**Kick-off: hospital delivery robot with arm**

Nurses and carers lose hours walking medicines, samples and linen between store and bedside. We will build a self-driving delivery robot with locked compartments and a folding six-axis arm that takes an item from the robot's own top compartment and hands it over. Volume is 200 a year, at a middle price: cost matters, but not ahead of safety.

**Cargo and arm**
- Three separately locked loads of 10 kg each.
- 1 kg in the hand, in packs up to 70 mm wide, held 900 mm out from the arm's mount at waist to chest height.
- Tool face to ISO 9409-1-31.5-4-M5, so that other grippers fit.

**Size and mass**
- Parked: at most 1,100 mm long, 550 mm wide and 1,400 mm high.
- At most 120 kg empty.
- Turns round in a 1.3 m corridor.

**Driving**
- At least 1 m/s on the level, and fully laden up a 1 in 12 ramp.
- Must not tip when standing across that ramp with the arm stretched out.
- Three hours of rounds between charges. It charges overnight at our wall dock, whose two sprung contacts sit 190 and 222 mm above the floor.

**Abuse and safety**
- With the arm folded, a 100 N sideways shove at the hand does no harm.
- A locked compartment withstands a 200 N pull.
- A stop button at the console and another at the rear. After a stop, or with no power, wheels and arm hold still, yet staff can release them and push the robot away.
- Indoor use; wiped daily with disinfectant. No open gaps at the arm's joints.

**How we build**
We are a small robot maker. There is no money for steel moulds for large covers, and a handful of fitters assemble with hand tools. The battery must be changeable without opening the cabinet.

**Design reasoning**

**What the brief asks in newtons**

Empty, I budget about 95 kg. A sum piece by piece comes nearer 107 kg, so I size with 107. With 30 kg of cargo and 1 kg in the hand that makes 138 kg.

On a 1 in 12 ramp the slope asks 138 × 9.81 / 12 = 113 N, and rolling about 27 N more. The arm, stretched level with its pack, is the other large load. Everything else follows from keeping weight low and the outline narrow.

**Wheels in the middle, castors in the corners**

Driven wheels at the rear castors would be simple, but the console would then sweep a radius of 900 mm, too much for a 1.3 m corridor. With the wheels at mid-length the farthest corner sweeps about 560 mm, a circle of 1.12 m.

Four 65 mm castors stand at ±360 by ±172 mm, as wide as the skirt allows. Two 170 mm hub motors with their own brakes drive directly. The ramp needs 140 N × 0.085 m / 2 = 6 N m from each, against 9 N m rated. At 135 rpm they run 1.2 m/s.

**Keeping the wheels on the floor**

Six wheels fixed to one plate fail at the foot of the ramp: the middle hangs 360 / 24 = 15 mm above the floor. So each wheel sits on a milled aluminium swing arm, 25 mm thick, that drops 27 mm and rises 15 mm.

The spring gives 490 N at 120 mm from the pivot, which is 300 N at the wheel 195 mm out. With the wheel's own weight that makes about 350 N. In the 15 mm dip roughly 225 N remains per wheel, enough to pull 140 N at a friction of 0.5.

Independent arms would resist leaning with only about 12 N m per degree. A 20 mm cross shaft pinned to both arms makes the wheels rise together, so they resist leaning with up to 700 N × 0.203 m = 142 N m.

**A chassis of flat plates**

A 6 mm steel bottom plate puts mass low. Four turned posts carry a 5 mm aluminium deck. On it stand two folded 4 mm bulkheads, closed above by an 8 mm plate that bears the arm. The plates and bulkheads are laser cut, which needs no tooling at 200 a year.

The battery, 25.6 V and 35 Ah, lies on the bottom plate under a folded hood. With the skirt and the rear base shell off, both lift over the castor plate and slide out while the cabinet stays shut.

**Drawers to the side**

Drawers opening forward would come out under the console and in front of the sensors. Opening to the right, they use the full 600 mm between the bulkheads and leave a bay at each end for electronics. The bins are folded from 1.5 mm aluminium, about 576 by 405 mm inside.

Each runs on two 20 kg slides and is pushed by a self-locking rod actuator, so it stays locked without power. A key lock ties the front to the rod, and its key frees the drawer by hand. The actuator lies under the bin and costs 30 mm of height in each tier.

**An arm that folds beside itself**

Parked upright, the arm would reach 2.2 m above the floor. I set the forearm beside the upper arm, so that the elbow folds flat and the robot parks at 1,272 mm. The links are 315, 266 and 218 mm, or 799 mm from shoulder to tool face. The grip lies 223 mm further.

The shoulder decides the drives. With estimated masses in kg and levers in m:

(2.4×0.20 + 2.0×0.40 + 1.4×0.57 + 1.6×0.68 + 1.2×0.87 + 1.0×1.02) × 9.81 = 51 N m.

| Joint | Needed | Rated | Peak |
|---|---|---|---|
| Shoulder | 51 N m | 57 N m | 80 N m |
| Elbow | 24 N m | 46 N m | 70 N m |
| Wrist pitch | 9.3 N m | 10 N m | 30 N m |

The base shares the elbow's drive, and both rolls share the wrist's. Planetary gears with ten minutes of backlash would leave 3 mm of play at the hand, so I use strain wave reducers with built-in crossed roller bearings. At the shoulder the motor's 0.75 N m × 100 is 75 N m before losses, and the reducer is good for 64 N m on average. Its 1 N m brake holds about 100 N m at the output.

**One joint pattern, three sizes**

Motor, brake, encoders and drive board form a cartridge that is built on the bench and screwed into its housing. The cups, shafts and flanges are turned, because their seats must run true to each other.

The hollow, branching housings are investment cast in A356 with walls of about 3 mm. Milling them from solid would cut away most of the block. The column and roll barrels are plain round shapes, so they are turned from tube. An O-ring in a seam ring closes each joint against wiping.

**Cables through the axes**

Outside loops at six joints would snag and collect dirt. Three cores, two for power and one for signals, run from board to board through a tube with an 8 mm bore in each joint. Only one short sheathed loop shows, at the shoulder, sealed by two glands.

**A hand with parallel fingers**

A gear motor turns an M6 screw whose nut swings two cranks. A second link of equal length keeps each finger parallel from shut to 80 mm open. I estimate 40 N at the pads. The screw locks itself, so a pack stays held when power fails.

**Covers without steel moulds**

The large shells are vacuum formed from ABS, with a wall of 3 mm, and routed. Small covers for the arm are sintered in nylon. The dock's contacts meet two nickel-plated brass strips, 14 mm high, with a 10 mm backing bonded inside the shell that takes the push.

**Stopping and letting go**

Two stop buttons, one on the roof behind the console and one at the rear, open two contactors in series and drop one line that feeds all eight brakes. Two further buttons, live only while a contactor is open, lift the brakes of the arm or the wheels. At 10 % charge the robot switches itself off, which saves energy for that release.

With the main battery flat or unplugged, the brakes would hold and could not be lifted. So a reserve battery of 25.6 V and 0.7 Ah on the rear bulkhead, kept charged by the main one, feeds the two release buttons then. All eight brakes draw 2.2 A, and 0.63 Ah usable / 2.2 A = 17 minutes.

**Order of building**

1. Bottom plate with castors, drive unit, posts and deck.
2. Bulkheads with their electronics, and the top plate.
3. Cabinet covers from inside, except the rear shell. It closes with four outside screws and is the service door.
4. The arm, assembled as one unit and bolted down from below.
5. Drawers, battery, base shells and skirt.

**Check against the brief**

- Parked size: met, about 997 × 494 × 1,272 mm.
- Mass: 95 to 107 kg by estimate, under 120 kg; to be weighed.
- Turning: met, 1.12 m.
- Speed and ramp: met by calculation, 1.2 m/s and 6 of 9 N m. At the ramp's crest the suspension just reaches its upper stop.
- Standing across the ramp: I estimate tipping near 12°, with the centre of mass 480 mm high and 50 mm off the middle, and the castors swivelled in to 150 mm. The ramp is 4.8°. To be tested.
- Cargo: met, 10 kg per drawer on 20 kg slides. Travel is 280 mm, so the rear third of each bin stays inside.
- Hand load and reach: 900 mm is met, with 1,022 mm level and about 1,010 mm at waist and chest height, 150 mm below and above the shoulder. Carrying 1 kg there isn't shown yet. The wrist has only 7 % in hand, and the shoulder 11 %, on estimated masses: all parts from the upper arm to the hand must be weighed, and lightened if they exceed them.
- Pack width: met, 80 mm.
- Taking an item from the top drawer: to be tested.
- Running time: 806 Wh usable / about 225 W = 3.6 h; to be tested.
- Overnight charge: 31.5 Ah / 8 A = 4 h; to be tested.
- Shove, arm folded: at the fingertips 100 N × 0.42 m = 42 N m at the base, whose brake holds about 60. The robot stays up: 100 N × 1.21 m = 121 N m, against 142 N m from the wheels and 35 N m from the castors. The bearings' tilting loads, 73 N m at the elbow and 56 N m at the forearm roll, are to be compared with the reducers' permitted moments and tested; a reducer that falls short must go up a size. With the arm stretched, the same shove asks over 100 N m and the base gives way.
- Locked drawer, 200 N: the actuator's static hold is to be tested. It is specified for 60 N of push only, so the hold must be added to its specification.
- Tool face: met, with threads, dowel, 20 mm pilot and a rim 40 mm across. The plain ring is 86 mm across, and a gripper that centres on the rim would not fit it. So the rim is a step 4 mm high, as the pilot is deep, turned from the ring's own 8 mm face: it adds no length, and the wrist keeps its 7 %. The hand's covers reach back over the step to within 0.5 mm of the ring.
- Dock heights: met, the strips are centred at 190 and 222 mm.
- Stop and brake release: to be tested. With the main battery flat or unplugged, the reserve battery lifts all eight brakes for 17 minutes by calculation.
- Disinfectant: the arm's joints are sealed, but the hand's covers leave an open slot 12 mm wide for its links, over the end from flank to flank, so the hand may only be wiped damp: missed there. Before release one rubber boot round both fingers' links must close its whole length; its folds and its hold on covers and fingers are to be worked out, and how much grip it costs is to be tested. ABS is to be tested with the wards' own products.
- Battery change: for the main battery the cabinet stays shut. The hood's two front screws lie deep inside, under the wheel motors' cables; reaching them is to be tested. The reserve battery sits behind the rear shell, so changing that one does open the cabinet. This miss stays open: the reserve battery must move below the deck, unless the buyer exempts it.
- Tooling: met, no steel moulds for covers. Price: not costed.
- Hand tools: enough for screws and glue. Bearings, pins and clinch nuts are pressed in; how the fitters do that by hand is to be worked out before release.

The model does not yet include the rubber boot, which is required before release.

One more weak spot: the top plate twists under a sideways arm, by roughly 4 mm at the hand. The camera in the hand must correct for that.

design.py (build123d, millimetres) builds the pieces and their assembly, and ends with product, the parts list, where each made piece names the folder of its shop programs. Its other words: bodies: what moves as one, the first standing still; joins: how the copies of a body hold; joints: a tree, each at 0 in the pose drawn; flexible: thin and springy; stops: copies that meet at the end of a range; loops: pins that close a linkage; couples: gears, screws, belts and cables; rolls: how it runs on the floor; springs: their two ends; cables: drawn only; order: each copy with the way it comes from, and how far; show: about six seconds of the product at work; along: threaded on before the wire is fixed; carries: the load of its use; yearly: how many are made in a year; spec: the ratings, loads, sizes and flows of such a product; drives: what moves each axis; tools: tool points with their payload. Part 1 of 5:

FILE: design.py
"""Ward courier with a folding six-axis arm. The console is at -x; the drawers open to +y, the robot's right."""

import functools
import math
from types import SimpleNamespace

from build123d import *


# ---- Skin of the cabinet. Each row is (height, size, half length of the blend there).
WALL = 3  # formed ABS
SEAM = 1.5
FRONT = [(250, 452, 0), (390, 452, 8), (412, 440, 8), (745, 440, 35), (826, 540, 6), (838, 540, 6), (1010, 376, 0)]
CHEEK = [(250, 414, 0), (390, 414, 8), (412, 407, 8), (745, 407, 35), (826, 436, 6), (838, 436, 6), (935, 386, 15), (1010, 340, 0)]
SIDE = [(250, 238, 0), (838, 238, 6), (935, 233, 15), (1010, 180, 0)]
REAR = [(250, 444, 0), (390, 444, 8), (412, 431, 8), (702, 431, 8), (724, 444, 8), (838, 444, 6), (935, 439, 15), (1010, 380, 0)]
NOSE_R = [(250, 72, 0), (745, 72, 35), (826, 34, 6), (1010, 34, 0)]
TAIL_R = [(250, 75, 0), (935, 75, 15), (1010, 40, 0)]
CHEEK_R, CHEEK_ANGLE = 72, 56
DRAFT, DRAFT_X = 3, (-315, 335)  # the sides lean in beyond these places
HALF_W, FRONT_X, REAR_X = SIDE[0][1], -FRONT[2][1], REAR[2][1]
BROW_Z, BODY_Z, EAVE_Z, ROOF_Z, ROOF_R = 290, 320, 932, 994, 40
FRONT_SEAM, REAR_SEAM = -362, 366  # where the formed shells meet
ROOF_LEFT = [(FRONT_SEAM + SEAM, 984), (-352, 984), (-252, 842), (308, 842), (342, EAVE_Z), (470, EAVE_Z)]  # lower edge of the grey roof
ROOF_RIGHT = [*ROOF_LEFT[:2], (-315, EAVE_Z), ROOF_LEFT[-1]]
GRIP_NOTCH = (-38, 152, 5)  # finger slot under the roof's left edge: from, to, height
BEAD, FLUTE_R = (-210, 230, 652), 30  # shallow flute in the left panel: from, to, height
SCREEN_Z, BEZEL, DISPLAY, BEZEL_T = 905, (282, 146), (216, 114), 2
WINDOW_Z, WINDOW = 582, (82, 17)
SPEAKER_Z, SPEAKER_SLITS = 652, (12, 3, 26)  # pitch, width, height
BROW_SLOTS = [(0, 338, 64, 9), (-122, 324, 64, 6), (122, 324, 64, 6)]  # y, z, length, height
READER_X, READER_Z = 15, 966  # one on each shoulder of the roof
CONSOLE_KEYS, BUTTON_HOLE = [(-128, 30), (-128, -30)], 16.2  # on switch and start button, in the bezel
ROOF_KEYS = [(-200, 0), (-200, 70)]  # stop button and release of the arm's brakes
FAN_Z, BUTTON_Z, BUTTON_YS = 560, 660, (0, 70)  # rear vents, second stop button and release of the wheels' brakes
FLOOR_SENSOR = (66, 15, 12)  # behind each slot of the brow

# ---- Base
BASE_L, BASE_W, BASE_R, BASE_LEAN = 452, 242, 85, 1.2
BASE_Z, BASE_TOP, RECESS_Z, RECESS_X = 105, 318, 248, -359
VENTS, VENT_H = [(50, 150), (188, 265), (290, 372)], 9
SKIRT = [(20, 220, 0), (46, 240, 3), (95, 245.5, 12), (200, 247.7, 0)]
SKIRT_Z, SKIRT_TOP, ARCH = 38, 115, (86, 194, 80, 50)  # arch: half length, apex before rounding, crown and foot radii
SKIRT_HOLE_Z, SONAR_Z, SONAR_D = 72, 163, 14
RIVET_Y, RIVET_Z, RIVET_D = 13, 109.5, 3  # a push rivet beside each seam of the skirt
LIGHT_Z, LIGHT_H, LIGHT_T, LIGHT_Y, LIGHT_X = 225, 18, 4, 62, -285
STRIP_ZS, STRIP, STRIP_PITCH = (190, 222), (140, 14, 4), 110  # charging strips
STRIP_BACKING, TERMINAL_SLEEVE, TERMINAL_HOLE, LUG_T, WASHER_T = (300, 56, 10), (8, 14), 8.5, 1.6, 0.9  # a brass sleeve carries each strip's terminal through the wall
PLATE_Z, PLATE_T, PLATE = 44, 6, (864, 444, 68)  # chassis
FLOOR_Z = PLATE_Z + PLATE_T
DECK_Z, DECK_T, DECK = 319, 5, (860, 460, 72)
POSTS = [(x, y) for x in (-250, 250) for y in (-195, 195)]
CASTOR_X, CASTOR_Y, CASTOR_H, CASTOR_D, CASTOR_TRAIL, CASTOR_PLATE_T = 360, 172, 90, 65, 22, 6  # as wide as the skirt allows, to stand on 10 degrees with the arm out
CASTOR_SPACERS = [(252, -160), (252, 160), (388, -62), (388, 62)]
UNIT_X, UNIT_HOLES = 323, [(x, y) for x in (-48, 48) for y in (-78, 78)]  # wheel driver
WHEEL_D, WHEEL_W, WHEEL_Y = 170, 46, 203  # the tyres run 4 inside the skirt
# A cross shaft ties the swing arms, so the wheels rise together and bear the robot sideways as if they were rigid
ARM_Y, ARM_T, PIVOT_X, PIVOT_Z, SPRING_ARM, RISE, DROOP = 159.5, 25, -195, 80, 120, 4.4, 7.9  # the wheels rise 15 and drop 27; at the foot of a ramp of 1 in 10 they need 18
ARM_BAR, ARM_BOSS, HUB_PCD, HUB_PILOT, ARM_PLAY = (-4, 18), 36, 46, 25, 0.2  # the bar's underside and top, from the pivot
SHAFT_D, SHAFT_PIN, PIVOT_BLOCK, PIVOT_BUSH = 20, (8, 32), (56, 20, 50), (26, 20, 32, 3)  # bush: outside, length, and those of its flange
SPRING_WIRE, SPRING_OD, SPRING_COILS, SPRING_FREE, SPRING_FITTED = 4.5, 32, 9, 90.5, 68  # 350 N on each drive wheel, with its own weight
SPRING_Z = PIVOT_Z + ARM_BAR[1]
GUIDE_STEP, GUIDE_H, GUIDE_HOLE, SPRING_CAP_T = 8, 58, 15, 4  # the guide's foot ends the droop, the cap's sleeve the rise
BATTERY, HOOD_T, HOOD_FOOT, HOOD_LIP = (300, 200, 145), 1.5, 22, 34
HOOD_ROOM, HOOD_PAD = 4, (120, 20, 6)  # foam between hood and battery takes up 1 either way
HOOD_SCREWS = [(x, y) for x in (-110, 110) for y in (-118, 118)]
BLOCK = 20  # bonded fixing blocks
BASE_BLOCKS, BASE_BLOCK_Y, BASE_SCREW_Z = (-255, -62, 62, 255), 213, 313.5  # the base shells are screwed from outside, through their vents
BASE_BLOCK, TAB_H, SCANNER_NOTCH = (-6, 15.5, 12), 30, (70, 285)  # block under the deck: from, to, height; notch behind the scanner: width, floor
SKIRT_BLOCKS, SKIRT_BLOCK_Y, SKIRT_END_Y = (-283, -125, 125, 283), 212, 60
CORNER_SCREW, CORNER_H, SKIRT_BOSS = 62, 25, (12, 5)  # the skirt hangs on a block under each castor plate's corner
BUMPER = (20, 18, 4)  # switch pads behind the skirt's nose and tail
LIDAR_X, LIDAR_SCREWS = -398, [(-22, 0), (18, -22), (18, 22)]
DECK_WAYS = [(-345, -90), (365, -110), (365, 110)]  # cable holes
WAY_D, CLIP_X, CLIP_T, CLIP_SCREW, CLIP_LINES = 44, 120, 1.2, 11, ((7, 150), (4, 180))  # cables under the deck: diameter, y

# ---- Cabinet
BAY_X, BULKHEAD_T, BULKHEAD_W, FLANGE = (-290, 310), 4, 226, 28  # frame
MID_X, BAY_W = sum(BAY_X) / 2, BAY_X[1] - BAY_X[0]
FRAME_Z, TOP_Z, TOP_T = DECK_Z + DECK_T, 930, 8
FLANGE_YS, FLANGE_HOLE = (-175, -60, 60, 175), 21
BACK_T, BACK_Y, BACK_ZS = 1.5, -211, (395, 560, 745, 905)
BOSS_Y, BOSS_ZS = 130, (470, 680)
BOSS_YZ = [(s * BOSS_Y, z) for z in BOSS_ZS for s in (-1, 1)]
RIB_T, RIB_ZS, RIB_FOOT, RIB_NOSE = 10, (BOSS_ZS[1], 852), 24, (-420, 822)  # two ribs carry the console
RIB_YZ = [(s * BOSS_Y, z) for z in RIB_ZS for s in (-1, 1)]
PANEL_BLOCK_Y, PANEL_BLOCK_ZS = 192, (500, 772)
ROOF_BOSSES = [(x, y) for x in (-230, 250) for y in (-120, 120)]
SILL_Z, FRONT_Y, FRONT_T = 336, 230, 3
SHELF_T, SHELF_Y, SHELF_YS, SHELF_SCREW_Z = 2, -198, (-130, 130), 12
TIERS = [SimpleNamespace(name=n, shelf=s, low=a, high=b, bin=h) for n, s, a, b, h in (("Lower", 358, 362, 648, 200), ("Middle", 648, 651, 821, 112), ("Upper", 820, 824, 929, 70))]
BIN_T, BIN_Y, BIN_LIFT = 1.5, -178, 30  # bins, slides and pushers
SLIDE_L, SLIDE_H, SLIDE_T, SLIDE_LIFT, SLIDE_YS, RAIL_YS, DRAWER_TRAVEL = 400, 35, 10.25, 62, (-131, 29, 189), (-139, 191), 280  # slides 10 thick, with 0.25 of play
PUSHER, PUSHER_SCREWS = 24, [(x, y) for x in (-18, 18) for y in (-170, 150)]
STUD_X = 230
LOCK_D, LOCK_L, LOCK_HOLE = 12, 18, 12.2  # a key lock ties each front to its pusher
POWER_BOARD, POWER_Z, BOARD_T, BOARD_LIFT = (200, 170), 450, 1.6, 9  # on the rear bulkhead, behind the rear shell
POWER_HOLES, POWER_PINS, POWER_PIN_D, FUSE_PEG = [*((u, v) for u in (-94, 94) for v in (-79, 79)), (-14, -30), (50, -22)], (-7.6, 0), 2.8, (-80, -38)
POWER_SOCKETS = {"battery": (-68, -68), "charge": (-22, -68), "arm": (22, -68), "wheels": (72, -68), "drawers": (80, -32), "buttons": (-20, -10),
                 "aux": (-72, 68), "first": (-38, 68), "second": (-3, 68), "safety": (36, 68), "chopper": (72, 68), "reserve": (-72, 0)}
# Cased electronics on the bulkheads: bulkhead, y of each copy, height, width, tallness, depth
CASES = {"Navigation computer": (0, [0], 476, 170, 96, 55), "Arm controller": (0, [0], 770, 130, 110, 45), "Converter": (1, [0], 660, 100, 70, 35), "Radio": (1, [-70], 780, 90, 60, 25),
         "Safety controller": (1, [70], 780, 90, 90, 35), "Contactor": (1, [-75, -5], 590, 40, 56, 50), "Brake chopper": (1, [90], 590, 70, 56, 40), "Reserve battery": (1, [-146], 575, 42, 110, 32)}
CAMERA, BRACKET_T = (90, 25, 25), 2

# ---- Arm
COLUMN_X, COLUMN_Y, COLUMN_D, FOOT_PCD, FOOT_H, FOOT_ANGLES = 15, 22, 110, 80, 8, range(30, 360, 60)
SHOULDER_Z, COLUMN_HOLE, COLUMN_SEAL = 1160, COLUMN_D + 3, (130, 2)
FOOT_DOWELS, FOOT_NOTCH, FOOT_SOCKET, FOOT_EAR = (60, 180), 9, (14, 20, 12), 16  # dowels, way of the arm's lead and its socket
FOOT_SLOT = (7.5, 6.04)  # the first dowel locates the foot; the second only clocks it, in a slot that points at the first
UPPER_ARM, UPPER_TILT = 315, 9.3  # shoulder to elbow, and its slope when stowed
SHOULDER_NECK, ELBOW_NECK, WRIST_NECK, LINK_NECK = 88, 83, 79, 93  # from each joint's axis to its housing's mouth
NECK_Z = -15  # where the necks meet the barrels, along the joint
# Every joint, along its axis from the back of the reducer; the output is at +z
RING_H, OUTPUT_Z, FLANGE_FACE, FLANGE_TOP, MOUTH_Z, RADIAL_Z, LIP_Z = 17, 24, 29, 38, 25, 32.5, 21
SEAT_Z, WEB_Z, BACK_Z, CAP_H, CAP_WALL, ROLL_Z = -6, -12, -62, 14, 2.5, -79
CUP_FLOOR, CUP_BACK, BRAKE_Z, SHAFT_END, HUB_END, BOARD_Z, TUBE_END = -25.5, -32.5, -44.5, -44, -49, -51.5, -59.5
RIM_Z, PILOT_H, SEAL_CORD, SEAL_DEPTH, ENCODER_HUB, DOWEL, DOWEL_ANGLE = 22, 1.6, 1.5, 1.3, 18, (4, 8), 30
BOARD_D, BOARD_BORE, BOARD_R, TUBE_D, TUBE_WALL, TUBE_EDGE = 54, 12, 21, 10, 1, 0.3
BOARD_SCREWS, BUS_IN, BUS_OUT, BUS_PITCH = (60, 180, 300), 0, 120, 6
RING_D, HEAD_R, HEAD_ANGLES, HEAD_GAP = 30, 11.25, (180, 270), 0.4  # iC-MU nonius encoders: the master track is 26.1 across, the nonius track 18.9
MOTOR_LEAD, CUP_NOTCH, BOARD_NOTCH, BRAKE_LEAD_R = 200, 8, 4, 23.6  # the leads of motor and brake lie in open notches
MOTOR_PLUG, BRAKE_PLUG = (-9.5, 19), (-15, 15.5)  # on the board's open side
HEAT_ANGLE, HEAT_W, HEAT_R, HEAT_LEG, HEAT_GAP, HEAT_PAD = 270, 14, (15.7, 23), 16, 1.2, 1.5  # a block leads the bridge's heat from a pad under the board to the motor's cup
BRIDGE_R, BRIDGE_H, BRIDGE_EYE, TONGUE, TIE_W, TIE_T = (24, 27), 5, 4.7, (23.5, 25.5, 14.4), 2.5, 1  # the cores are tied to a bridge on the board; tongue: from, to, width
SOCKET_DEPTH, CAST_WALL = FLANGE_TOP - MOUTH_Z, 3
LARGE = SimpleNamespace(name="Large", shell=92, rim=85, play=0.05, radial=0, reducer=80, pcd=74, output=60, out_pcd=52, teeth=43, ratio=100, bolts=range(15, 360, 30), posts=(60, 180, 300),
                        cup=66, stator=60, stack=13, coil=3.5, ledge=1.8, gap=43, rotor=33, brake=50, lead=26.5, land=85)
SMALL = SimpleNamespace(name="Small", shell=82, rim=75, play=0.05, radial=30, reducer=70, pcd=64, output=51, out_pcd=44, teeth=35.6, ratio=80, bolts=[22.5 + 45 * k for k in range(8)], posts=range(45, 360, 90),
                        cup=56, stator=50, stack=8, coil=4, ledge=1.6, gap=35, rotor=26, brake=50, lead=26.5, land=75)
BASE = SimpleNamespace(**{**vars(LARGE), "shell": COLUMN_D, "rim": 102, "land": 102, "play": 0.08})
SHOULDER = SimpleNamespace(**{**vars(LARGE), **dict(name="Shoulder", shell=102, reducer=90, pcd=84, output=70, out_pcd=62, teeth=50.8, cup=76, stator=70, stack=10, coil=5, ledge=2, gap=51, rotor=40, brake=56, lead=30.5, land=95)})
UPPER_FACE, UPPER_TOP, UPPER_R, UPPER_WAIST = 40, 70, 48, 33
UPPER_PLATE_T, UPPER_PLATE_HOLES = 2, (30, 64)  # shuts the channel under its cover, against twist
LINK_FACE, LINK_TOP, LINK_R, LINK_NOSE, LINK_NOSE_R, LINK_COVER_H = 37, 50, 42.5, 66, 24, 9
GUSSET_W, GUSSET_Z, GUSSET_WALL = 18, MOUTH_Z + 1, 4  # from the wrist link's hub to its nose, cored out from inside
ELBOW_END = 189  # from the elbow's reducer to the housing's outer end
GLANDS, GLAND_BOSS, GLAND, LOOP_D = [(60, 56, NECK_Z), (0, 53, -40)], 19, (12, 8, 22), 6.5  # the arm's cable leaves and enters the shoulder here; gland: thread, its length, height
TOOL_D, TOOL_Z, TOOL_PCD, TOOL_PILOT = 86, 46, 31.5, 20  # ISO 9409-1-31.5-4-M5
TOOL_STEP = (40, 4)  # the rim that some grippers centre on: diameter, height

# ---- Hand: z from the tool face, x the way the fingers open, y toward the camera
PALM_D, PALM_T, CHEEK_GAP, CHEEK_T = 78, 10, 26, 3  # frame, motor and screw
CHEEK_FEET = [(x, 26) for x in (-13, 13)]
MOTOR_Z, MOUNT_Z, MOUNT_T = 22, 60, 6
CRANK_AT, LINK_AT, LINK_L, LINK_T, CRANK_ARM, FINGER_ANGLE, PIN_D = (28, 80), (13, 108), 75, 10, 18.5, 12, 4
PIN_PLAY, NOSE_GROOVE = 0.05, (8.08, 7)
FINGER_L, FINGER_H, FINGER_IN, PAD, DIMPLE = 64, 34, 6.5, (44, 26, 2), (14, 1.5)
GRIP_TURNS = (-5.1, 5.3)  # of the M6 screw, from shut to 80 open
HAND_SKIN = [(43, 0.5 - TOOL_STEP[1], 0), (45, 30, 120), (39.5, 120, 24)]  # radius, z, blend; it reaches back over the tool ring's step
HAND_WALL, HAND_SCREWS, HAND_SLOT = 2.5, [(-23, 45), (23, 45)], (66, 12)
HOOD_W, HOOD_Y, HOOD_Z, LENS_Y = 46, 61, (18, 116), 47

TIGHT, BEARING_TIGHT = 0.02, 0.012  # a pin's and a bearing's seat are this much under size
EDGE_BREAK = 0.4  # on the cut edges that a hand meets
GROMMET_D = 12  # holes for grommets
PITCH = {2: 0.4, 2.5: 0.45, 3: 0.5, 4: 0.7, 5: 0.8, 6: 1, 8: 1.25, 12: 1.75}
CLEAR = {2: 2.4, 2.5: 2.9, 3: 3.4, 4: 4.5, 5: 5.5, 6: 6.6, 8: 9, 12: 13}
X, Y, Z = Vector(1, 0, 0), Vector(0, 1, 0), Vector(0, 0, 1)
ADD, CUT, KEEP = Mode.ADD, Mode.SUBTRACT, Mode.INTERSECT
SIDE_VIEW = Plane((0, 0, 0), (1, 0, 0), (0, -1, 0))  # u = x, v = z, depth = -y


# ======================================================================== Features that many pieces share
def sin(degrees):
    return math.sin(math.radians(degrees))


def cos(degrees):
    return math.cos(math.radians(degrees))


def polar(r, angle, z=0):
    return Vector(r * cos(angle), r * sin(angle), z)


def seat(point, way=Z, across=None):
    """A place whose z points out of the work."""
    return Location(Plane(origin=Vector(point), x_dir=across, z_dir=Vector(way)))


def circle_of(r, z, angles, way=Z):
    return [seat(polar(r, a, z), way) for a in angles]


def border(corners):
    """A closed wire through (u, v), or (u, v, radius), or (u, v, -chamfer)."""
    points, turns = [Vector(c[0], c[1]) for c in corners], []
    for k, (p, c) in enumerate(zip(points, corners)):
        r = c[2] if len(c) > 2 else 0
        u, v = (points[k - 1] - p).normalized(), (points[(k + 1) % len(points)] - p).normalized()
        half = math.radians(u.get_angle(v)) / 2
        run = r / math.tan(half) if r > 0 else -r
        a, b = p + u * run, p + v * run
        turns.append((a, b, [Edge.make_three_point_arc(a, p + (u + v).normalized() * (r / math.sin(half) - r), b)] if r > 0 else [Edge.make_line(a, b)] if r else []))
    return Wire([e for (_, b, turn), (a, _, _) in zip(turns, turns[1:] + turns[:1]) for e in (*turn, Edge.make_line(b, a))])


def prism(outline, start, end, plane=Plane.XY, mode=ADD):
    face = Face(border(outline)) if isinstance(outline, list) else outline
    extrude(plane.offset(start) * face, end - start, dir=plane.z_dir, mode=mode)


def turned(profile, at=Location(), mode=ADD):
    """Revolves (radius, z) corners about the z of a place."""
    revolve(at * (Plane.XZ * Face(border(profile))), Axis(at), mode=mode)


def rod(d, start, end, at=Location(), mode=ADD):
    with Locations(*(p * Pos(0, 0, (start + end) / 2) for p in (at if isinstance(at, list) else [at]))):
        Cylinder(d / 2, abs(end - start), mode=mode)


def cuboid(x0, x1, y0, y1, z0, z1, mode=ADD):
    with Locations(((x0 + x1) / 2, (y0 + y1) / 2, (z0 + z1) / 2)):
        Box(abs(x1 - x0), abs(y1 - y0), abs(z1 - z0), mode=mode)


def panel(w, h, r=0, u=0, v=0):
    return [(u + a * w / 2, v + b * h / 2, r) for a, b in ((-1, -1), (1, -1), (1, 1), (-1, 1))]


def slot(w, h, u=0, v=0):
    return panel(w, h, min(w, h) / 2 - 0.05, u, v)


def pear(a, b, length):
    """Two circles, of radius a at the origin and b along x, and their tangents."""
    angle = math.degrees(math.acos((a - b) / length))
    p, q, u, v = polar(a, angle), polar(a, -angle), X * length + polar(b, -angle), X * length + polar(b, angle)
    return Face(Wire([Edge.make_three_point_arc(p, -X * a, q), Edge.make_line(q, u), Edge.make_three_point_arc(u, X * (length + b), v), Edge.make_line(v, p)]))


def holes(seats, d, depth, above=0.5):
    rod(d, above, -depth, list(seats), CUT)


def blind_threads(seats, m, depth):
    holes(seats, m, depth)
    holes(seats, m - PITCH[m], depth + 3 * PITCH[m])


def countersunk(seats, m, depth):
    """For ISO 10642 heads, whose top lies at the seat."""
    for at in seats:
        turned([(0, 0.6), (1.12 * m + 0.6, 0.6), (CLEAR[m] / 2, CLEAR[m] / 2 - 1.12 * m), (CLEAR[m] / 2, -depth), (0, -depth)], at, CUT)


def on_face(points, z, way=Z):
    return [seat((x, y, z), way) for x, y in points]


def break_rim(plate, way=Axis.Z):
    """Chamfers the outline on both faces of a plate."""
    chamfer([edge for k in (0, -1) for edge in plate.faces().sort_by(way)[k].outer_wire().edges()], EDGE_BREAK)


def bend_radius(t):
    return t if t < 3 else t + 1


def folded(line, t, start, end, plane):
    """Sheet of thickness t, bent at the corners of its middle line."""
    points = [Vector(*p) for p in line]
    ways = [(b - a).normalized() for a, b in zip(points, points[1:])]
    edges = []
    for side in (1, -1):
        edges.append([])
        for p, a, b in zip(points, ways[:1] + ways, ways + ways[-1:]):
            q, turn = p + Z.cross(a + b) * (side * t / 2 / (1 + a.dot(b))), a.cross(b).Z * side
            edges[-1].append((q.X, q.Y, 0 if abs(turn) < 1e-6 else bend_radius(t) + t * (turn < 0)))
    prism(edges[0] + edges[1][::-1], start, end, plane)


def sleeve(outer, inner, start, end, edge=0):
    with BuildPart() as part:
        turned([(inner / 2, start, -edge), (outer / 2, start, -edge), (outer / 2, end, -edge), (inner / 2, end, -edge)])
    return part.part


# ======================================================================== Skin
def size(rows, z, wall=0):
    """The size at a height; with a wall, the size of the room inside."""
    if wall:
        return min(size(rows, z + wall * sin(a)) - wall * cos(a) for a in range(-80, 81, 2))
    slopes = [(b[1] - a[1]) / (b[0] - a[0]) for a, b in zip(rows, rows[1:])]
    ramp = lambda u, blend: max(u, 0) if abs(u) >= blend else (u + blend) ** 2 / (4 * blend)
    return rows[0][1] + slopes[0] * (z - rows[0][0]) + sum((q - p) * ramp(z - at, blend) for (at, _, blend), p, q in zip(rows[1:], slopes, slopes[1:]))


def plan(z, sides, radii):
    """A level section from its sides (angle of the normal from the front, distance), rounded and mirrored."""
    half = [(-(p * sin(b) - q * sin(a)) / sin(b - a), (q * cos(a) - p * cos(b)) / sin(b - a), r) for (a, p), (b, q), r in zip(sides, sides[1:], radii)]
    return Pos(0, 0, z) * border(half + [(x, -y, r) for x, y, r in half[::-1]])


def cabinet_plan(z, wall):
    front, cheek, side, rear = (size(rows, z, wall) for rows in (FRONT, CHEEK, SIDE, REAR))
    f, c, s, r = (size(rows, z) - v for rows, v in zip((FRONT, CHEEK, SIDE, REAR), (front, cheek, side, rear)))
    ahead, behind = (side * cos(DRAFT) + abs(x) * sin(DRAFT) for x in DRAFT_X)
    return plan(z, [(0, front), (CHEEK_ANGLE, cheek), (90 - DRAFT, ahead), (90, side), (90 + DRAFT, behind), (180, rear)],
                [size(NOSE_R, z) - (f + c) / 2, CHEEK_R - (c + s) / 2, 100, 100, size(TAIL_R, z) - (s + r) / 2])


def skirt_plan(z, wall):
    grow = size(SKIRT, z, wall) - BASE_W
    return plan(z, [(0, BASE_L + grow), (90, BASE_W + grow), (180, BASE_L + grow)], [BASE_R + grow] * 2)


def lofted(section, profiles, z0, z1, wall):
    blends = [(z - blend, z + blend) for rows in profiles for z, _, blend in rows if blend]
    levels = sorted({z0, z1, *(z for pair in blends for z in pair if z0 < z < z1)})
    faces = [Face(section(z0, wall)), Face(section(z1, wall))]
    for a, b in zip(levels, levels[1:]):
        steps = 3 if any(low < (a + b) / 2 < high for low, high in blends) else 1
        faces += Shell.make_loft([section(a + (b - a) * k / steps, wall) for k in range(steps + 1)], ruled=steps == 1).faces()
    return Solid(Shell(faces))


@functools.cache
def cabinet(wall=0):
    body = lofted(cabinet_plan, (FRONT, CHEEK, SIDE, REAR), FRONT[0][0], ROOF_Z - wall, wall)
    return body.fillet(ROOF_R - wall, body.faces().sort_by(Axis.Z)[-1].edges())


@functools.cache
def skirt_body(wall=0):
    return lofted(skirt_plan, (SKIRT,), SKIRT_Z - 8, 185, wall)


@functools.cache
def base_body(wall=0, recess=True):
    low, top = BASE_Z - 15, BASE_TOP + 15
    grow = 15 * sin(BASE_LEAN) - wall
    with BuildPart() as body:
        with BuildSketch(Plane.XY.offset(low)):
            RectangleRounded(2 * (BASE_L + grow), 2 * (BASE_W + grow), BASE_R + grow)
        extrude(amount=top - low, taper=BASE_LEAN)
        if recess:  # the scanner looks out over this shelf
            prism([(-500, RECESS_Z - wall), (RECESS_X + wall, RECESS_Z + 6 - wall, 8 + wall), (RECESS_X + 4 + wall, top + 10), (-500, top + 10)], -300, 300, SIDE_VIEW, CUT)
            fillet([e for e in body.edges() if e.center().X < RECESS_X + 10 and RECESS_Z - 8 < e.bounding_box().min.Z and e.center().Z < top - 1 and e.bounding_box().min.Y * e.bounding_box().max.Y > -200 ** 2], 7 - wall)
    return body.part


def base_seat(along, z, angle):
    """On the base shell. angle: 0 front, 90 right, 180 rear; at a corner, along is 0."""
    grow = (BASE_Z - z) * math.tan(math.radians(BASE_LEAN))
    out = Vector(-cos(angle), sin(angle), 0)
    centre = Vector((BASE_L - BASE_R) * round(1.4 * out.X), (BASE_W - BASE_R) * round(1.4 * out.Y), z) + (X if angle % 180 else Y) * along
    return seat(centre + out * (BASE_R + grow), out * cos(BASE_LEAN) + Z * sin(BASE_LEAN), Z.cross(out))


FRONT_SONARS = [base_seat(along, SONAR_Z, angle) for along, angle in ((-330, -90), (0, -45), (0, 0), (0, 45), (-330, 90))]
REAR_SONARS = [base_seat(along, SONAR_Z, angle) for along, angle in ((345, -90), (-110, 180), (110, 180), (345, 90))]
DOCK_SENSOR = base_seat(0, SONAR_Z, 180)
STRIP_SEATS = [base_seat(0, z, 180) for z in STRIP_ZS]
STRIP_SCREWS = [at * Pos(s * STRIP_PITCH / 2, 0) for at in STRIP_SEATS for s in (-1, 1)]
BACKING_AT = base_seat(0, sum(STRIP_ZS) / 2, 180)
RIVETS = [base_seat(s * RIVET_Y, RIVET_Z, 90 - 90 * s) for s in (1, -1)]
SKIRT_LEAN = math.degrees(math.atan2(SKIRT[2][1] - SKIRT[1][1], SKIRT[2][0] - SKIRT[1][0]))
CORNERS = [Pos(e * (BASE_L - BASE_R), s * (BASE_W - BASE_R), 0) * Rot(0, 0, math.degrees(math.atan2(s, e)) - 90) for s in (-1, 1) for e in (-1, 1)]  # y points out of each corner
SKIRT_SCREWS = [at * seat((0, size(SKIRT, SKIRT_HOLE_Z) - BASE_W + BASE_R, SKIRT_HOLE_Z), (0, cos(SKIRT_LEAN), -sin(SKIRT_LEAN)), X) for at in CORNERS]
LIGHT_LEADS = [base_seat(LIGHT_X - 14, LIGHT_Z + LIGHT_H / 2, angle) for angle in (-90, 90)]
SCREEN_WAY = Vector(FRONT[-2][0] - FRONT[-1][0], 0, FRONT[-2][1] - FRONT[-1][1]).normalized()
SCREEN = seat((-size(FRONT, SCREEN_Z), 0, SCREEN_Z), SCREEN_WAY, -Y)
READERS = [seat((READER_X, s * size(SIDE, READER_Z), READER_Z), (0, s * (SIDE[-1][0] - SIDE[-2][0]), SIDE[-2][1] - SIDE[-1][1]), X) for s in (-1, 1)]
FAN_SCREWS = [seat((REAR_X, s * 35.75, FAN_Z + s * 35.75), X) for s in (-1, 1)]
REAR_BUTTONS = [seat((REAR_X, y, BUTTON_Z), X, Y) for y in BUTTON_YS]
ROOF_BUTTONS = on_face(ROOF_KEYS, ROOF_Z)
CONSOLE_BUTTONS = [SCREEN * Pos(u, v, 0) for u, v in CONSOLE_KEYS]
REAR_SCREWS = [seat((REAR_X, y, z), X) for y, z in BOSS_YZ]  # the rear shell is the service cover
FLOOR_SENSORS = [seat((WALL - size(FRONT, z), y, z), X, Y) for y, z, _, _ in BROW_SLOTS]
SCREEN_OPENING = panel(DISPLAY[0] + 18, (DISPLAY[1] + 16) * -SCREEN_WAY.X, 4, 0, SCREEN_Z - 1)
FRONT_OPENINGS = [slot(*WINDOW, 0, WINDOW_Z), *(slot(SPEAKER_SLITS[1] + 0.2, SPEAKER_SLITS[2], k * SPEAKER_SLITS[0], SPEAKER_Z) for k in (-1, 0, 1)), *(slot(w, h, y, z) for y, z, w, h in BROW_SLOTS)]
REAR_OPENINGS = [slot(62, 6, 0, FAN_Z + 11 * k) for k in range(-2, 3)]
LEFT_PANEL = [(FRONT_SEAM + SEAM, BODY_Z), (REAR_SEAM - SEAM, BODY_Z), (REAR_SEAM - SEAM, EAVE_Z - SEAM), (ROOF_LEFT[4][0] + 1, EAVE_Z - SEAM),
              (ROOF_LEFT[3][0] + 1, ROOF_LEFT[3][1] - SEAM, 12), (ROOF_LEFT[2][0] - 1, ROOF_LEFT[2][1] - SEAM, 12), (ROOF_LEFT[1][0] - 1, ROOF_LEFT[1][1] - SEAM), (FRONT_SEAM + SEAM, ROOF_LEFT[1][1] - SEAM)]
RIGHT_FRAME = [*LEFT_PANEL[:3], (BAY_X[1] + 1, EAVE_Z - SEAM), (BAY_X[1] + 1, SILL_Z - 6, 5.5), (BAY_X[0] - 1, SILL_Z - 6, 5.5), (BAY_X[0] - 1, EAVE_Z - SEAM), (ROOF_RIGHT[2][0] - 1, EAVE_Z - SEAM, 12), *LEFT_PANEL[-2:]]
SKIRT_EDGE = [(-470, SKIRT_TOP), (-ARCH[0], SKIRT_TOP, ARCH[3]), (0, ARCH[1], ARCH[2]), (ARCH[0], SKIRT_TOP, ARCH[3]), (470, SKIRT_TOP)]
ROOF_LEFT_EDGE = [*ROOF_LEFT[:2], (*ROOF_LEFT[2], 11), *((x, ROOF_LEFT[2][1] + h) for x, h in ((GRIP_NOTCH[0], 0), (GRIP_NOTCH[0] + 12, GRIP_NOTCH[2]), (GRIP_NOTCH[1] - 12, GRIP_NOTCH[2]), (GRIP_NOTCH[1], 0))), (*ROOF_LEFT[3], 11), *ROOF_LEFT[4:]]
ROOF_RIGHT_EDGE = [*ROOF_RIGHT[:2], (*ROOF_RIGHT[2], 11), ROOF_RIGHT[3]]


def cabinet_skin(outline, y0=-300, y1=300):
    """What a side view's outline cuts from the cabinet's wall."""
    with BuildPart() as skin:
        prism(outline, -y1, -y0, SIDE_VIEW)
        add(cabinet(), mode=KEEP)
        add(cabinet(WALL), mode=CUT)
    return skin.part


def flute(radius):
    with BuildPart() as bead:
        turned([(0, BEAD[0] - radius), (radius, BEAD[0] - radius, radius - 0.5), (radius, BEAD[1] + radius, radius - 0.5), (0, BEAD[1] + radius)], seat((0, 1.5 - HALF_W - FLUTE_R, BEAD[2]), X))
    return bead.part


def make_front_shell():
    with BuildPart() as shell:
        add(cabinet_skin([(-600, BROW_Z), (FRONT_SEAM, BROW_Z), (FRONT_SEAM, 1020), (-600, 1020)]))
        for opening in (SCREEN_OPENING, *FRONT_OPENINGS):
            prism(opening, -600, -400, Plane.YZ, CUT)
        holes(CONSOLE_BUTTONS, BUTTON_HOLE, 5)
    return shell.part


def make_rear_shell():
    with BuildPart() as shell:
        add(cabinet_skin([(REAR_SEAM, BODY_Z), (500, BODY_Z), (500, EAVE_Z - SEAM), (REAR_SEAM, EAVE_Z - SEAM)]))
        for opening in REAR_OPENINGS:
            prism(opening, 400, 500, Plane.YZ, CUT)
        holes(FAN_SCREWS + REAR_SCREWS, CLEAR[4], 5)
        holes(REAR_BUTTONS, BUTTON_HOLE, 5)
    return shell.part


def make_left_panel():
    with BuildPart() as side:
        add(cabinet_skin(LEFT_PANEL, -300, -150))
        add(flute(FLUTE_R + WALL) & Pos(0, -HALF_W + 6, BEAD[2]) * Solid.make_box(600, 10, 80, Plane((-300, -5, -40))))
        add(flute(FLUTE_R), mode=CUT)
    return side.part


def make_right_frame():
    with BuildPart() as frame:
        add(cabinet_skin(RIGHT_FRAME, 150, 300))
    return frame.part


def make_roof():
    with BuildPart() as roof:
        add(cabinet_skin([*ROOF_LEFT_EDGE, (ROOF_LEFT[-1][0], 1020), (ROOF_LEFT[0][0], 1020)]))
        prism([*ROOF_RIGHT_EDGE, (ROOF_LEFT[-1][0], 800), (ROOF_LEFT[0][0], 800)], -300, 0, SIDE_VIEW, CUT)
        holes([seat((COLUMN_X, COLUMN_Y, ROOF_Z))], COLUMN_HOLE, 5)
        holes(READERS, 8, 5)
        holes(ROOF_BUTTONS, BUTTON_HOLE, 5)
    return roof.part


def make_column_seal():
    """Lies on the roof and hugs the column"""
    return sleeve(COLUMN_SEAL[0], COLUMN_D - 0.6, 0, COLUMN_SEAL[1])


def vents(end):
    return [sorted((end * a, end * min(b, -RECESS_X - 22 if end < 0 else b))) for a, b in VENTS]


def base_shell(end, drilled):
    with BuildPart() as shell:
        cuboid(end * SEAM / 2, end * 500, -300, 300, BASE_Z, BASE_TOP)
        add(base_body(0, end < 0), mode=KEEP)
        add(base_body(WALL, end < 0), mode=CUT)
        for a, b in vents(end):
            cuboid(a, b, -300, 300, BASE_TOP - VENT_H, BASE_TOP + 1, CUT)
        if end < 0:  # let down by this much, the shell passes under the scanner and the brow
            cuboid(RECESS_X - 10, RECESS_X + 20, -SCANNER_NOTCH[0] / 2, SCANNER_NOTCH[0] / 2, SCANNER_NOTCH[1], BASE_TOP + 1, CUT)
        for seats, d in drilled:
            holes(seats, d, 6, 2)
    return shell.part


def make_front_base_shell():
    return base_shell(-1, [(FRONT_SONARS, SONAR_D), (LIGHT_LEADS, 4), (RIVETS[:1], RIVET_D)])


def make_rear_base_shell():
    return base_shell(1, [([*REAR_SONARS, DOCK_SENSOR], SONAR_D), (STRIP_SCREWS, CLEAR[4]), (STRIP_SEATS, TERMINAL_HOLE), (RIVETS[1:], RIVET_D)])


def make_skirt():
    with BuildPart() as skirt:
        prism([*SKIRT_EDGE, (470, SKIRT_Z), (-470, SKIRT_Z)], SEAM / 2, 300, SIDE_VIEW)
        add(skirt_body(), mode=KEEP)
        add(skirt_body(WALL), mode=CUT)
        holes(SKIRT_SCREWS[:2], CLEAR[4], 6, 2)
        holes(RIVETS[1:], RIVET_D + 1, 1, 6)
    return skirt.part


def light_band(z0, z1, inner, outer, short=0):
    """A band round the left front corner of the base."""
    with BuildPart() as band:
        cuboid(-500, LIGHT_X - short, -300, -LIGHT_Y - short, z0, z1)
        add(base_body(-outer, False), mode=KEEP)
        add(base_body(-inner, False), mode=CUT)
    return band.part


def make_left_diffuser():
    with BuildPart() as diffuser:
        add(light_band(LIGHT_Z, LIGHT_Z + LIGHT_H, 0.1, LIGHT_T))
        add(light_band(LIGHT_Z + 4.5, LIGHT_Z + LIGHT_H - 4.5, -1, LIGHT_T - 1.6, 5), mode=CUT)
    return diffuser.part


def make_right_diffuser():
    with BuildPart() as diffuser:
        add(mirror(make_left_diffuser(), Plane.XZ, mode=Mode.PRIVATE))
    return diffuser.part


def make_left_light_tape():
    return light_band(LIGHT_Z + 5, LIGHT_Z + LIGHT_H - 5, 0.1, 1.6, 7)


def make_right_light_tape():
    return make_left_light_tape().mirror(Plane.XZ)


def make_bezel():
    with BuildPart() as bezel:
        prism(panel(*BEZEL, 5), 0, BEZEL_T)
        prism(panel(DISPLAY[0] + 0.6, DISPLAY[1] + 0.6, 1), 0, BEZEL_T, mode=CUT)
        holes(on_face(CONSOLE_KEYS, BEZEL_T), BUTTON_HOLE, BEZEL_T)
    return bezel.part


def make_camera_window():
    with BuildPart() as window:
        prism(slot(WINDOW[0] - 0.2, WINDOW[1] - 0.2), -WALL, 0)
    return window.part


def mitred(start, length, height, lean):
    """A bar along y under z = 0, whose end leans."""
    slope = math.tan(math.radians(lean)) * height / 2
    prism([(start, -height), (length + slope, -height), (length - slope, 0), (start, 0)], -BLOCK / 2, BLOCK / 2, Plane.YZ)


def fixing_block(length, lean):
    """Its end at +y lies against a shell; a brass insert goes into its top at the origin."""
    with BuildPart() as block:
        mitred(-BLOCK / 2, length, BLOCK, lean)
        holes([seat((0, 0, 0))], 5, 10)
    return block.part


GLUE = 0.1  # bond line
TAB_T = BASE_W - WALL - GLUE - (BASE_TOP - TAB_H / 2 - BASE_Z) * sin(BASE_LEAN) - BASE_BLOCK_Y - BASE_BLOCK[1]
TAB_SCREW = seat((0, TAB_T - (TAB_H / 2 + BASE_SCREW_Z - BASE_TOP - 3.8) * sin(BASE_LEAN), BASE_SCREW_Z - BASE_TOP), Y)  # the head's lower rim meets the tab first
SKIRT_BLOCK = (size(SKIRT, FLOOR_Z + BLOCK / 2, WALL) - GLUE - SKIRT_BLOCK_Y, SKIRT_LEAN)
SKIRT_GRIP = WALL + 0.25 + SKIRT_BOSS[1]  # from the head of a skirt's screw to its block
CORNER_BLOCKS = [at * Pos(0, CORNER_SCREW, CASTOR_H) for at in CORNERS]
CORNER_FACE = CORNER_BLOCKS[0].inverse() * SKIRT_SCREWS[0] * Pos(0, 0, -SKIRT_GRIP)
CORNER_BLOCK = (-8, CORNER_FACE.position.Y - (CORNER_FACE.position.Z + CORNER_H / 2) * math.tan(math.radians(SKIRT_LEAN)), CORNER_H, -SKIRT_LEAN)
PANEL_BLOCK = (HALF_W - WALL - GLUE - PANEL_BLOCK_Y, 0)
FRONT_BOSS = BAY_X[0] - BULKHEAD_T - FRONT_X - WALL - GLUE
REAR_BOSS, REAR_BOSS_D = REAR_X - WALL - BAY_X[1] - BULKHEAD_T, 14
ROOF_BOSS = ROOF_Z - WALL - GLUE - TOP_Z - TOP_T


def make_base_tab():
    """Bonded inside a base shell; it stands up behind a vent."""
    with BuildPart() as tab:
        mitred(0, TAB_T, TAB_H, BASE_LEAN)
        holes([seat((0, 0, BASE_SCREW_Z - BASE_TOP), -Y)], CLEAR[4], TAB_T + 1)
    return tab.part


def make_base_block():
    with BuildPart() as block:
        mitred(*BASE_BLOCK, 0)
        blind_threads([seat((0, 0, 0))], 4, 8.1)
        blind_threads([seat((0, BASE_BLOCK[1], BASE_SCREW_Z - DECK_Z), Y)], 4, 7.5)
    return block.part


def make_corner_block():
    with BuildPart() as block:
        mitred(*CORNER_BLOCK)
        blind_threads([seat((0, 0, 0))], 4, 7.5)
        blind_threads([CORNER_FACE], 4, 9)
    return block.part


def make_skirt_boss():
    return sleeve(SKIRT_BOSS[0], CLEAR[4], 0, SKIRT_BOSS[1])


def make_skirt_block():
    return fixing_block(*SKIRT_BLOCK)


def make_panel_block():
    return fixing_block(*PANEL_BLOCK)


def fixing_boss(length):
    with BuildPart() as boss:
        rod(BLOCK, 0, -length)
        holes([seat((0, 0, 0))], 5, 10)
    return boss.part


def make_front_boss():
    return fixing_boss(FRONT_BOSS)


def make_console_rib():
    """Bonded along the inside of the front shell; its two feet take inserts."""
    x, (low, high), half = BAY_X[0] - BULKHEAD_T, RIB_ZS, RIB_FOOT / 2
    with BuildPart() as rib:
        prism([(x, low - half), (x, low + half), (x - 4, low + half + 4), (x - 4, high - half - 4), (x, high - half), (x, high + half), (x - RIB_FOOT, high + half, 10), (*RIB_NOSE, 20), (-600, RIB_NOSE[1]), (-600, low - half)], -RIB_T / 2, RIB_T / 2, SIDE_VIEW)
        add(Pos(GLUE, 0, 0) * cabinet(WALL), mode=KEEP)
        prism([(x - 34, low + 22, 12), (x - 34, high - 30, 12), (RIB_NOSE[0] + 10, RIB_NOSE[1] - 30, 12), (RIB_NOSE[0] + 10, low + 22, 12)], -RIB_T, RIB_T, SIDE_VIEW, CUT)
        holes([seat((x, 0, z), X) for z in RIB_ZS], 5, 10)
    return rib.part


def make_rear_boss():
    return pillar(REAR_BOSS, 4, 12, REAR_BOSS_D)


def make_roof_boss():
    return fixing_boss(ROOF_BOSS)


# ======================================================================== Chassis
CASTORS = [(e * CASTOR_X, s * CASTOR_Y) for e in (-1, 1) for s in (-1, 1)]
SPACERS = [(e * x, y) for e in (-1, 1) for x, y in CASTOR_SPACERS]
PIVOT_Y = ARM_Y - ARM_T / 2 - ARM_PLAY - PIVOT_BUSH[3] - PIVOT_BLOCK[1] / 2
PIVOT_SCREWS = [(PIVOT_X + u, s * PIVOT_Y) for s in (-1, 1) for u in (-21, 21)]
GUIDES = [(PIVOT_X + SPRING_ARM, s * ARM_Y) for s in (-1, 1)]
HUB_AT = (-PIVOT_X, WHEEL_D / 2 - PIVOT_Z)  # the axle, seen from the pivot
FLANGE_SCREWS = [(x + e * FLANGE_HOLE, y) for x, e in zip(BAY_X, (-1, 1)) for y in FLANGE_YS]
FOOT_SCREWS = [(COLUMN_X + FOOT_PCD / 2 * cos(a), COLUMN_Y + FOOT_PCD / 2 * sin(a)) for a in FOOT_ANGLES]
FOOT_PINS = [(COLUMN_X + FOOT_PCD / 2 * cos(a), COLUMN_Y + FOOT_PCD / 2 * sin(a)) for a in FOOT_DOWELS]
SOCKET_SCREWS = [(COLUMN_X, COLUMN_Y + s * FOOT_EAR) for s in (-1, 1)]


def skirt_seats(s):
    """Where the blocks that back one half of the skirt stand on the bottom plate; the last two carry switch pads."""
    end = SKIRT_BLOCK_Y + BASE_L - BASE_W - BUMPER[2]
    return [*(seat((x, s * SKIRT_BLOCK_Y, FLOOR_Z), -Z, X * -s) for x in SKIRT_BLOCKS), *(seat((e * end, s * SKIRT_END_Y, FLOOR_Z), -Z, Y * e) for e in (-1, 1))]


BUMPERS = [at * seat((0, SKIRT_BLOCK[0], -BLOCK / 2), (0, cos(SKIRT_LEAN), sin(SKIRT_LEAN)), X) for s in (-1, 1) for at in skirt_seats(s)[-2:]]
BASE_SEATS = [seat((x, s * BASE_BLOCK_Y, DECK_Z), Z, X * s) for x in BASE_BLOCKS for s in (-1, 1)]


def make_bottom_plate():
    with BuildPart() as plate:
        prism(panel(*PLATE), 0, PLATE_T)
        for s in (-1, 1):
            prism(panel(184, 128, 6, 0, s * (ARM_Y + 79)), 0, PLATE_T, mode=CUT)  # wheel
            prism(panel(110, 128, 10, 0, s * (ARM_Y + 42)), 0, PLATE_T, mode=CUT)  # hub of the swing arm
        for x, y in CASTORS:  # room to swivel
            prism(panel(240, 240, 50, x + math.copysign(60, x), y + math.copysign(60, y)), 0, PLATE_T, mode=CUT)
        break_rim(plate)
        holes(on_face(POSTS, PLATE_T), CLEAR[8], PLATE_T)
        holes(on_face(PIVOT_SCREWS + GUIDES + SPACERS, PLATE_T), CLEAR[6], PLATE_T)
        holes([Pos(0, 0, PLATE_T - FLOOR_Z) * at * Rot(180, 0, 0) for s in (-1, 1) for at in skirt_seats(s)], 5.5, PLATE_T)
        holes(on_face(HOOD_SCREWS, PLATE_T), 5, PLATE_T)
    return plate.part


def make_castor_plate():
    half = [(405, 50, 20), (392, 167, 15), (427, 202, 8), (412, 217, 8), (394, 199, 20), (238, 175, 10)]  # an ear at each corner carries the skirt
    with BuildPart() as plate:
        prism(half + [(x, -y, r) for x, y, r in half[::-1]], 0, CASTOR_PLATE_T)
        holes([at * Pos(0, 0, CASTOR_PLATE_T - CASTOR_H) for at in CORNER_BLOCKS[1::2]], CLEAR[4], CASTOR_PLATE_T)
        prism(panel(56, 110, 12, UNIT_X), 0, CASTOR_PLATE_T, mode=CUT)
        holes(on_face(CASTORS[2:], CASTOR_PLATE_T), CLEAR[12], CASTOR_PLATE_T)
        holes(on_face(CASTOR_SPACERS, CASTOR_PLATE_T), CLEAR[6], CASTOR_PLATE_T)
        holes(on_face([(UNIT_X + x, y) for x, y in UNIT_HOLES], CASTOR_PLATE_T), 4, CASTOR_PLATE_T)
    return plate.part


def pillar(length, m, depth, d=20):
    with BuildPart() as post:
        turned([(0, 0), (d / 2, 0, -0.5), (d / 2, length, -0.5), (0, length)])
        blind_threads([seat((0, 0, length)), seat((0, 0, 0), -Z)], m, depth)
    return post.part


def make_castor_spacer():
    return pillar(CASTOR_H - FLOOR_Z, 6, 13)


def make_post():
    return pillar(DECK_Z - FLOOR_Z, 8, 18)


def make_pivot_block():
    """The shaft runs along y through the origin."""
    w, t, h = PIVOT_BLOCK
    with BuildPart() as block:
        cuboid(-w / 2, w / 2, -t / 2, t / 2, FLOOR_Z - PIVOT_Z, FLOOR_Z - PIVOT_Z + h)
        r = PIVOT_BUSH[0] / 2
        turned([(0, -t / 2), (r, -t / 2), (r, t / 2 - 0.5), (r + 0.5, t / 2), (0, t / 2)], seat((0, 0, 0), Y), CUT)
        blind_threads(on_face([(x - PIVOT_X, 0) for x, _ in PIVOT_SCREWS[:2]], FLOOR_Z - PIVOT_Z, -Z), 6, 14)
    return block.part


def make_cross_shaft():
    """Along z; the pins lie along y."""
    end = ARM_Y + ARM_T / 2
    with BuildPart() as shaft:
        turned([(0, -end), (SHAFT_D / 2, -end, -1), (SHAFT_D / 2, end, -1), (0, end)])
        holes([seat((0, SHAFT_D / 2, s * ARM_Y), Y) for s in (-1, 1)], SHAFT_PIN[0] - TIGHT, SHAFT_D + 1)
    return shaft.part


def make_swing_arm():
    """Lies flat: the pivot is the origin and y is up on the robot."""
    hub, (low, high) = Pos(*HUB_AT, ARM_T), ARM_BAR
    with BuildPart() as arm:
        with BuildSketch() as outline:
            Circle(ARM_BOSS / 2)
            add(Face(border([(0, low), (HUB_AT[0], low), (HUB_AT[0], high), (0, high)])))
            with Locations(HUB_AT):
                Circle(33)
            fillet(outline.vertices().filter_by_position(Axis.X, 5, HUB_AT[0] - 5), 12)
        extrude(amount=ARM_T, dir=Z)
        holes([seat((0, 0, ARM_T))], SHAFT_D + TIGHT, ARM_T)
        holes([seat((0, ARM_BOSS / 2, ARM_T / 2), Y)], SHAFT_PIN[0] - TIGHT, ARM_BOSS + 1)
        holes([hub], HUB_PILOT, ARM_T)
        holes([hub * at for at in circle_of(HUB_PCD / 2, 0, range(45, 360, 90))], CLEAR[6], ARM_T)
        holes([seat((SPRING_ARM, high, ARM_T / 2), Y)], GUIDE_HOLE, high - low + 1)
    return arm.part

def make_spring_guide():
    with BuildPart() as guide:
        turned([(0, 0), (10, 0, -0.5), (10, GUIDE_STEP, -0.2), (5, GUIDE_STEP), (5, GUIDE_H, -0.3), (0, GUIDE_H)])
        blind_threads([seat((0, 0, 0), -Z)], 6, 12)
        blind_threads([seat((0, 0, GUIDE_H))], 6, 20)
    return guide.part


SPRING_CAP_H = SPRING_Z + SPRING_FITTED + SPRING_CAP_T - FLOOR_Z - GUIDE_H


def make_spring_cap():
    """Its screw draws the spring down until the sleeve stands on the guide."""
    r, under = SPRING_OD / 2 + 1, SPRING_CAP_H - SPRING_CAP_T
    with BuildPart() as cap:
        turned([(CLEAR[6] / 2, 0), (9.5, 0, -0.2), (9.5, under), (r, under, -0.3), (r, SPRING_CAP_H, -0.5), (CLEAR[6] / 2, SPRING_CAP_H)])
    return cap.part


def make_suspension_spring():
    return sleeve(SPRING_OD, SPRING_OD - 2 * SPRING_WIRE, 0, SPRING_FITTED)


HOOD_INSIDE = (BATTERY[0] / 2 + HOOD_ROOM, BATTERY[1] / 2 + HOOD_ROOM, BATTERY[2] + HOOD_ROOM)


def make_battery_hood():
    t = HOOD_T
    x, y, z = (c + t / 2 for c in HOOD_INSIDE)
    with BuildPart() as hood:
        folded([(-y - HOOD_FOOT, t / 2), (-y, t / 2), (-y, z), (y, z), (y, t / 2), (y + HOOD_FOOT, t / 2)], t, -x + 2.5 * t, x - 2.5 * t, Plane.YZ)
        folded([(-x, z - HOOD_LIP), (-x, z), (x, z), (x, z - HOOD_LIP)], t, -y + 2.5 * t, y - 2.5 * t, SIDE_VIEW)
        holes(on_face(HOOD_SCREWS, t), CLEAR[5], t)
    return hood.part


def make_deck():
    with BuildPart() as deck:
        prism(panel(*DECK), 0, DECK_T)
        holes(on_face(POSTS, DECK_T), CLEAR[8], DECK_T)
        holes(on_face(FLANGE_SCREWS, DECK_T), 5, DECK_T)
        holes([at * Pos(0, 0, DECK_T - DECK_Z) for at in BASE_SEATS], CLEAR[4], DECK_T)
        holes(on_face([(LIDAR_X + x, y) for x, y in LIDAR_SCREWS], DECK_T), CLEAR[4], DECK_T)
        holes(on_face([(LIDAR_X, 0)], DECK_T), 14, DECK_T)
        holes(on_face(DECK_WAYS, DECK_T), WAY_D, DECK_T)
        holes(on_face([(x, s * (y + CLIP_SCREW)) for _, y in CLIP_LINES for x in (-CLIP_X, CLIP_X) for s in (-1, 1)], DECK_T), 4, DECK_T)
    return deck.part


SILL_STRIP = (HALF_W - WALL - DECK[1] / 2, FRAME_Z - BODY_Z)


def make_sill_strip():
    """Fills the gap between the deck's edge and the sill of the right frame."""
    with BuildPart() as strip:
        prism(panel(*SILL_STRIP), *BAY_X, Plane.YZ)
    return strip.part


def make_charging_strip():
    with BuildPart() as strip:
        cuboid(-STRIP[0] / 2, STRIP[0] / 2, -STRIP[1] / 2, STRIP[1] / 2, 0, STRIP[2])
        countersunk([Pos(k * STRIP_PITCH / 2, 0, STRIP[2]) for k in (-1, 0, 1)], 4, STRIP[2] + 1)
    return strip.part


def make_strip_backing():
    """Bonded inside the rear base shell: it takes the dock's push and the strips' inserts."""
    w, h, t = STRIP_BACKING
    local = lambda seats: [seat((BACKING_AT.inverse() * at).position) for at in seats]
    with BuildPart() as backing:
        prism(panel(w, h, 6), -t, 0)
        holes(local(STRIP_SCREWS), 5, t + 1)
        holes(local(STRIP_SEATS), TERMINAL_HOLE, t + 1)
    return backing.part


def make_power_board():
    with BuildPart() as board:
        prism(panel(*POWER_BOARD), 0, BOARD_T)
        holes(on_face(POWER_HOLES, BOARD_T), 4.3, BOARD_T)
        holes(on_face([(x + pin, y) for x, y in POWER_SOCKETS.values() for pin in POWER_PINS], BOARD_T), POWER_PIN_D, BOARD_T)
        holes(on_face([FUSE_PEG], BOARD_T), 2.4, BOARD_T)
    return board.part


# ======================================================================== Cabinet frame and drawers
def wall_seats(end, points, outside=False):
    """On a bulkhead (0 front, 1 rear), seen from the drawers' side or from its bay."""
    out = 2 * end - 1
    return [seat((BAY_X[end] + out * BULKHEAD_T * outside, y, z), X * (out if outside else -out)) for y, z in points]


def case_ears(name):
    *_, w, h, _ = CASES[name]
    return [(a * (w / 2 + 7), b * h / 4) for a in (-1, 1) for b in (-1, 1)]


def case_screws(name):
    _, ys, z, *_ = CASES[name]
    return [(y + u, z + v) for y in ys for u, v in case_ears(name)]


PANEL_SCREWS = [(s * PANEL_BLOCK_Y, z) for s in (-1, 1) for z in PANEL_BLOCK_ZS]
BRACKET_SCREWS = [(s * 22, WINDOW_Z - 42) for s in (-1, 1)]
POWER_SCREWS = [(u, POWER_Z + v) for u, v in POWER_HOLES]
ARM_CLIP = seat((295, COLUMN_Y, TOP_Z + TOP_T), Z, Y)
PUSHER_WAYS = [(-188, tier.shelf + 34) for tier in TIERS]


def bulkhead(end):
    out, t = 2 * end - 1, BULKHEAD_T
    x = BAY_X[end] + out * t / 2
    threads = [(BACK_Y, z) for z in BACK_ZS] + [(y, tier.shelf + SHELF_SCREW_Z) for tier in TIERS for y in SHELF_YS] + [(y, tier.shelf + SLIDE_LIFT) for tier in TIERS for y in SLIDE_YS]
    threads += [p for name, case in CASES.items() if case[0] == end for p in case_screws(name)] + (POWER_SCREWS if end else BRACKET_SCREWS)
    with BuildPart() as wall:
        folded([(x + out * FLANGE, FRAME_Z + t / 2), (x, FRAME_Z + t / 2), (x, TOP_Z - t / 2), (x + out * FLANGE, TOP_Z - t / 2)], t, -BULKHEAD_W, BULKHEAD_W, SIDE_VIEW)
        for z in (FRAME_Z + t, TOP_Z):
            holes(on_face(FLANGE_SCREWS[4 * end:4 * end + 4], z), CLEAR[5], t)
        holes(wall_seats(end, (BOSS_YZ if end else BOSS_YZ[:2] + RIB_YZ) + PANEL_SCREWS), CLEAR[4], t)
        holes(wall_seats(end, threads), 4, t)
        if end:
            holes(wall_seats(end, PUSHER_WAYS), GROMMET_D, t)
    return wall.part


def make_front_bulkhead():
    return bulkhead(0)


def make_rear_bulkhead():
    return bulkhead(1)


def make_back_wall():
    t = BACK_T
    x0, x1, y = BAY_X[0] + t / 2, BAY_X[1] - t / 2, t / 2 - BULKHEAD_W
    with BuildPart() as wall:
        folded([(x0, BACK_Y + 9), (x0, y), (x1, y), (x1, BACK_Y + 9)], t, FRAME_Z + 8, TOP_Z - 8, Plane.XY)
        for end in (0, 1):
            holes(wall_seats(end, [(BACK_Y, z) for z in BACK_ZS]), CLEAR[4], 1, t + 0.5)
    return wall.part


def make_top_plate():
    """Ceiling of the drawers: every hole in it is filled by a screw or a pin."""
    with BuildPart() as plate:
        prism(panel(BAY_W + 2 * FLANGE + 2, 440, 12, MID_X), 0, TOP_T)
        holes(on_face(FLANGE_SCREWS, TOP_T), 5, TOP_T)
        holes(on_face(FOOT_SCREWS, TOP_T), CLEAR[6], TOP_T)
        holes(on_face(ROOF_BOSSES, TOP_T), CLEAR[4], TOP_T)
        holes(on_face(FOOT_PINS, TOP_T), 6 - TIGHT, TOP_T)
        holes(on_face(SOCKET_SCREWS, TOP_T), 4, TOP_T)
        holes([Pos(0, 0, -TOP_Z) * ARM_CLIP * Pos(CLIP_SCREW, 0, 0)], 4, TOP_T)
    return plate.part


def make_shelf():
    t, x = SHELF_T, BAY_W / 2 - SHELF_T / 2
    with BuildPart() as shelf:
        folded([(-x, 20), (-x, t / 2), (x, t / 2), (x, 20)], t, 3 * t - BULKHEAD_W, -SHELF_Y, SIDE_VIEW)
        folded([(0, t / 2), (BULKHEAD_W - t / 2, t / 2), (BULKHEAD_W - t / 2, SILL_Z - TIERS[0].shelf)], t, 2.5 * t - x, x - 2.5 * t, Plane.YZ)
        holes([seat((s * (x - t / 2), y, SHELF_SCREW_Z), X * -s) for s in (-1, 1) for y in SHELF_YS], CLEAR[4], t + 1)
        holes(on_face(PUSHER_SCREWS, t), 5.4, t)
    return shelf.part


BIN_X = BAY_W / 2 - SLIDE_T
LOCK_AT = seat((0, FRONT_Y + FRONT_T, SHELF_T + PUSHER / 2), Y, X)


def studs(tier):
    return [(s * STUD_X, BIN_LIFT + z) for s in (-1, 1) for z in (16, tier.bin - 14)]
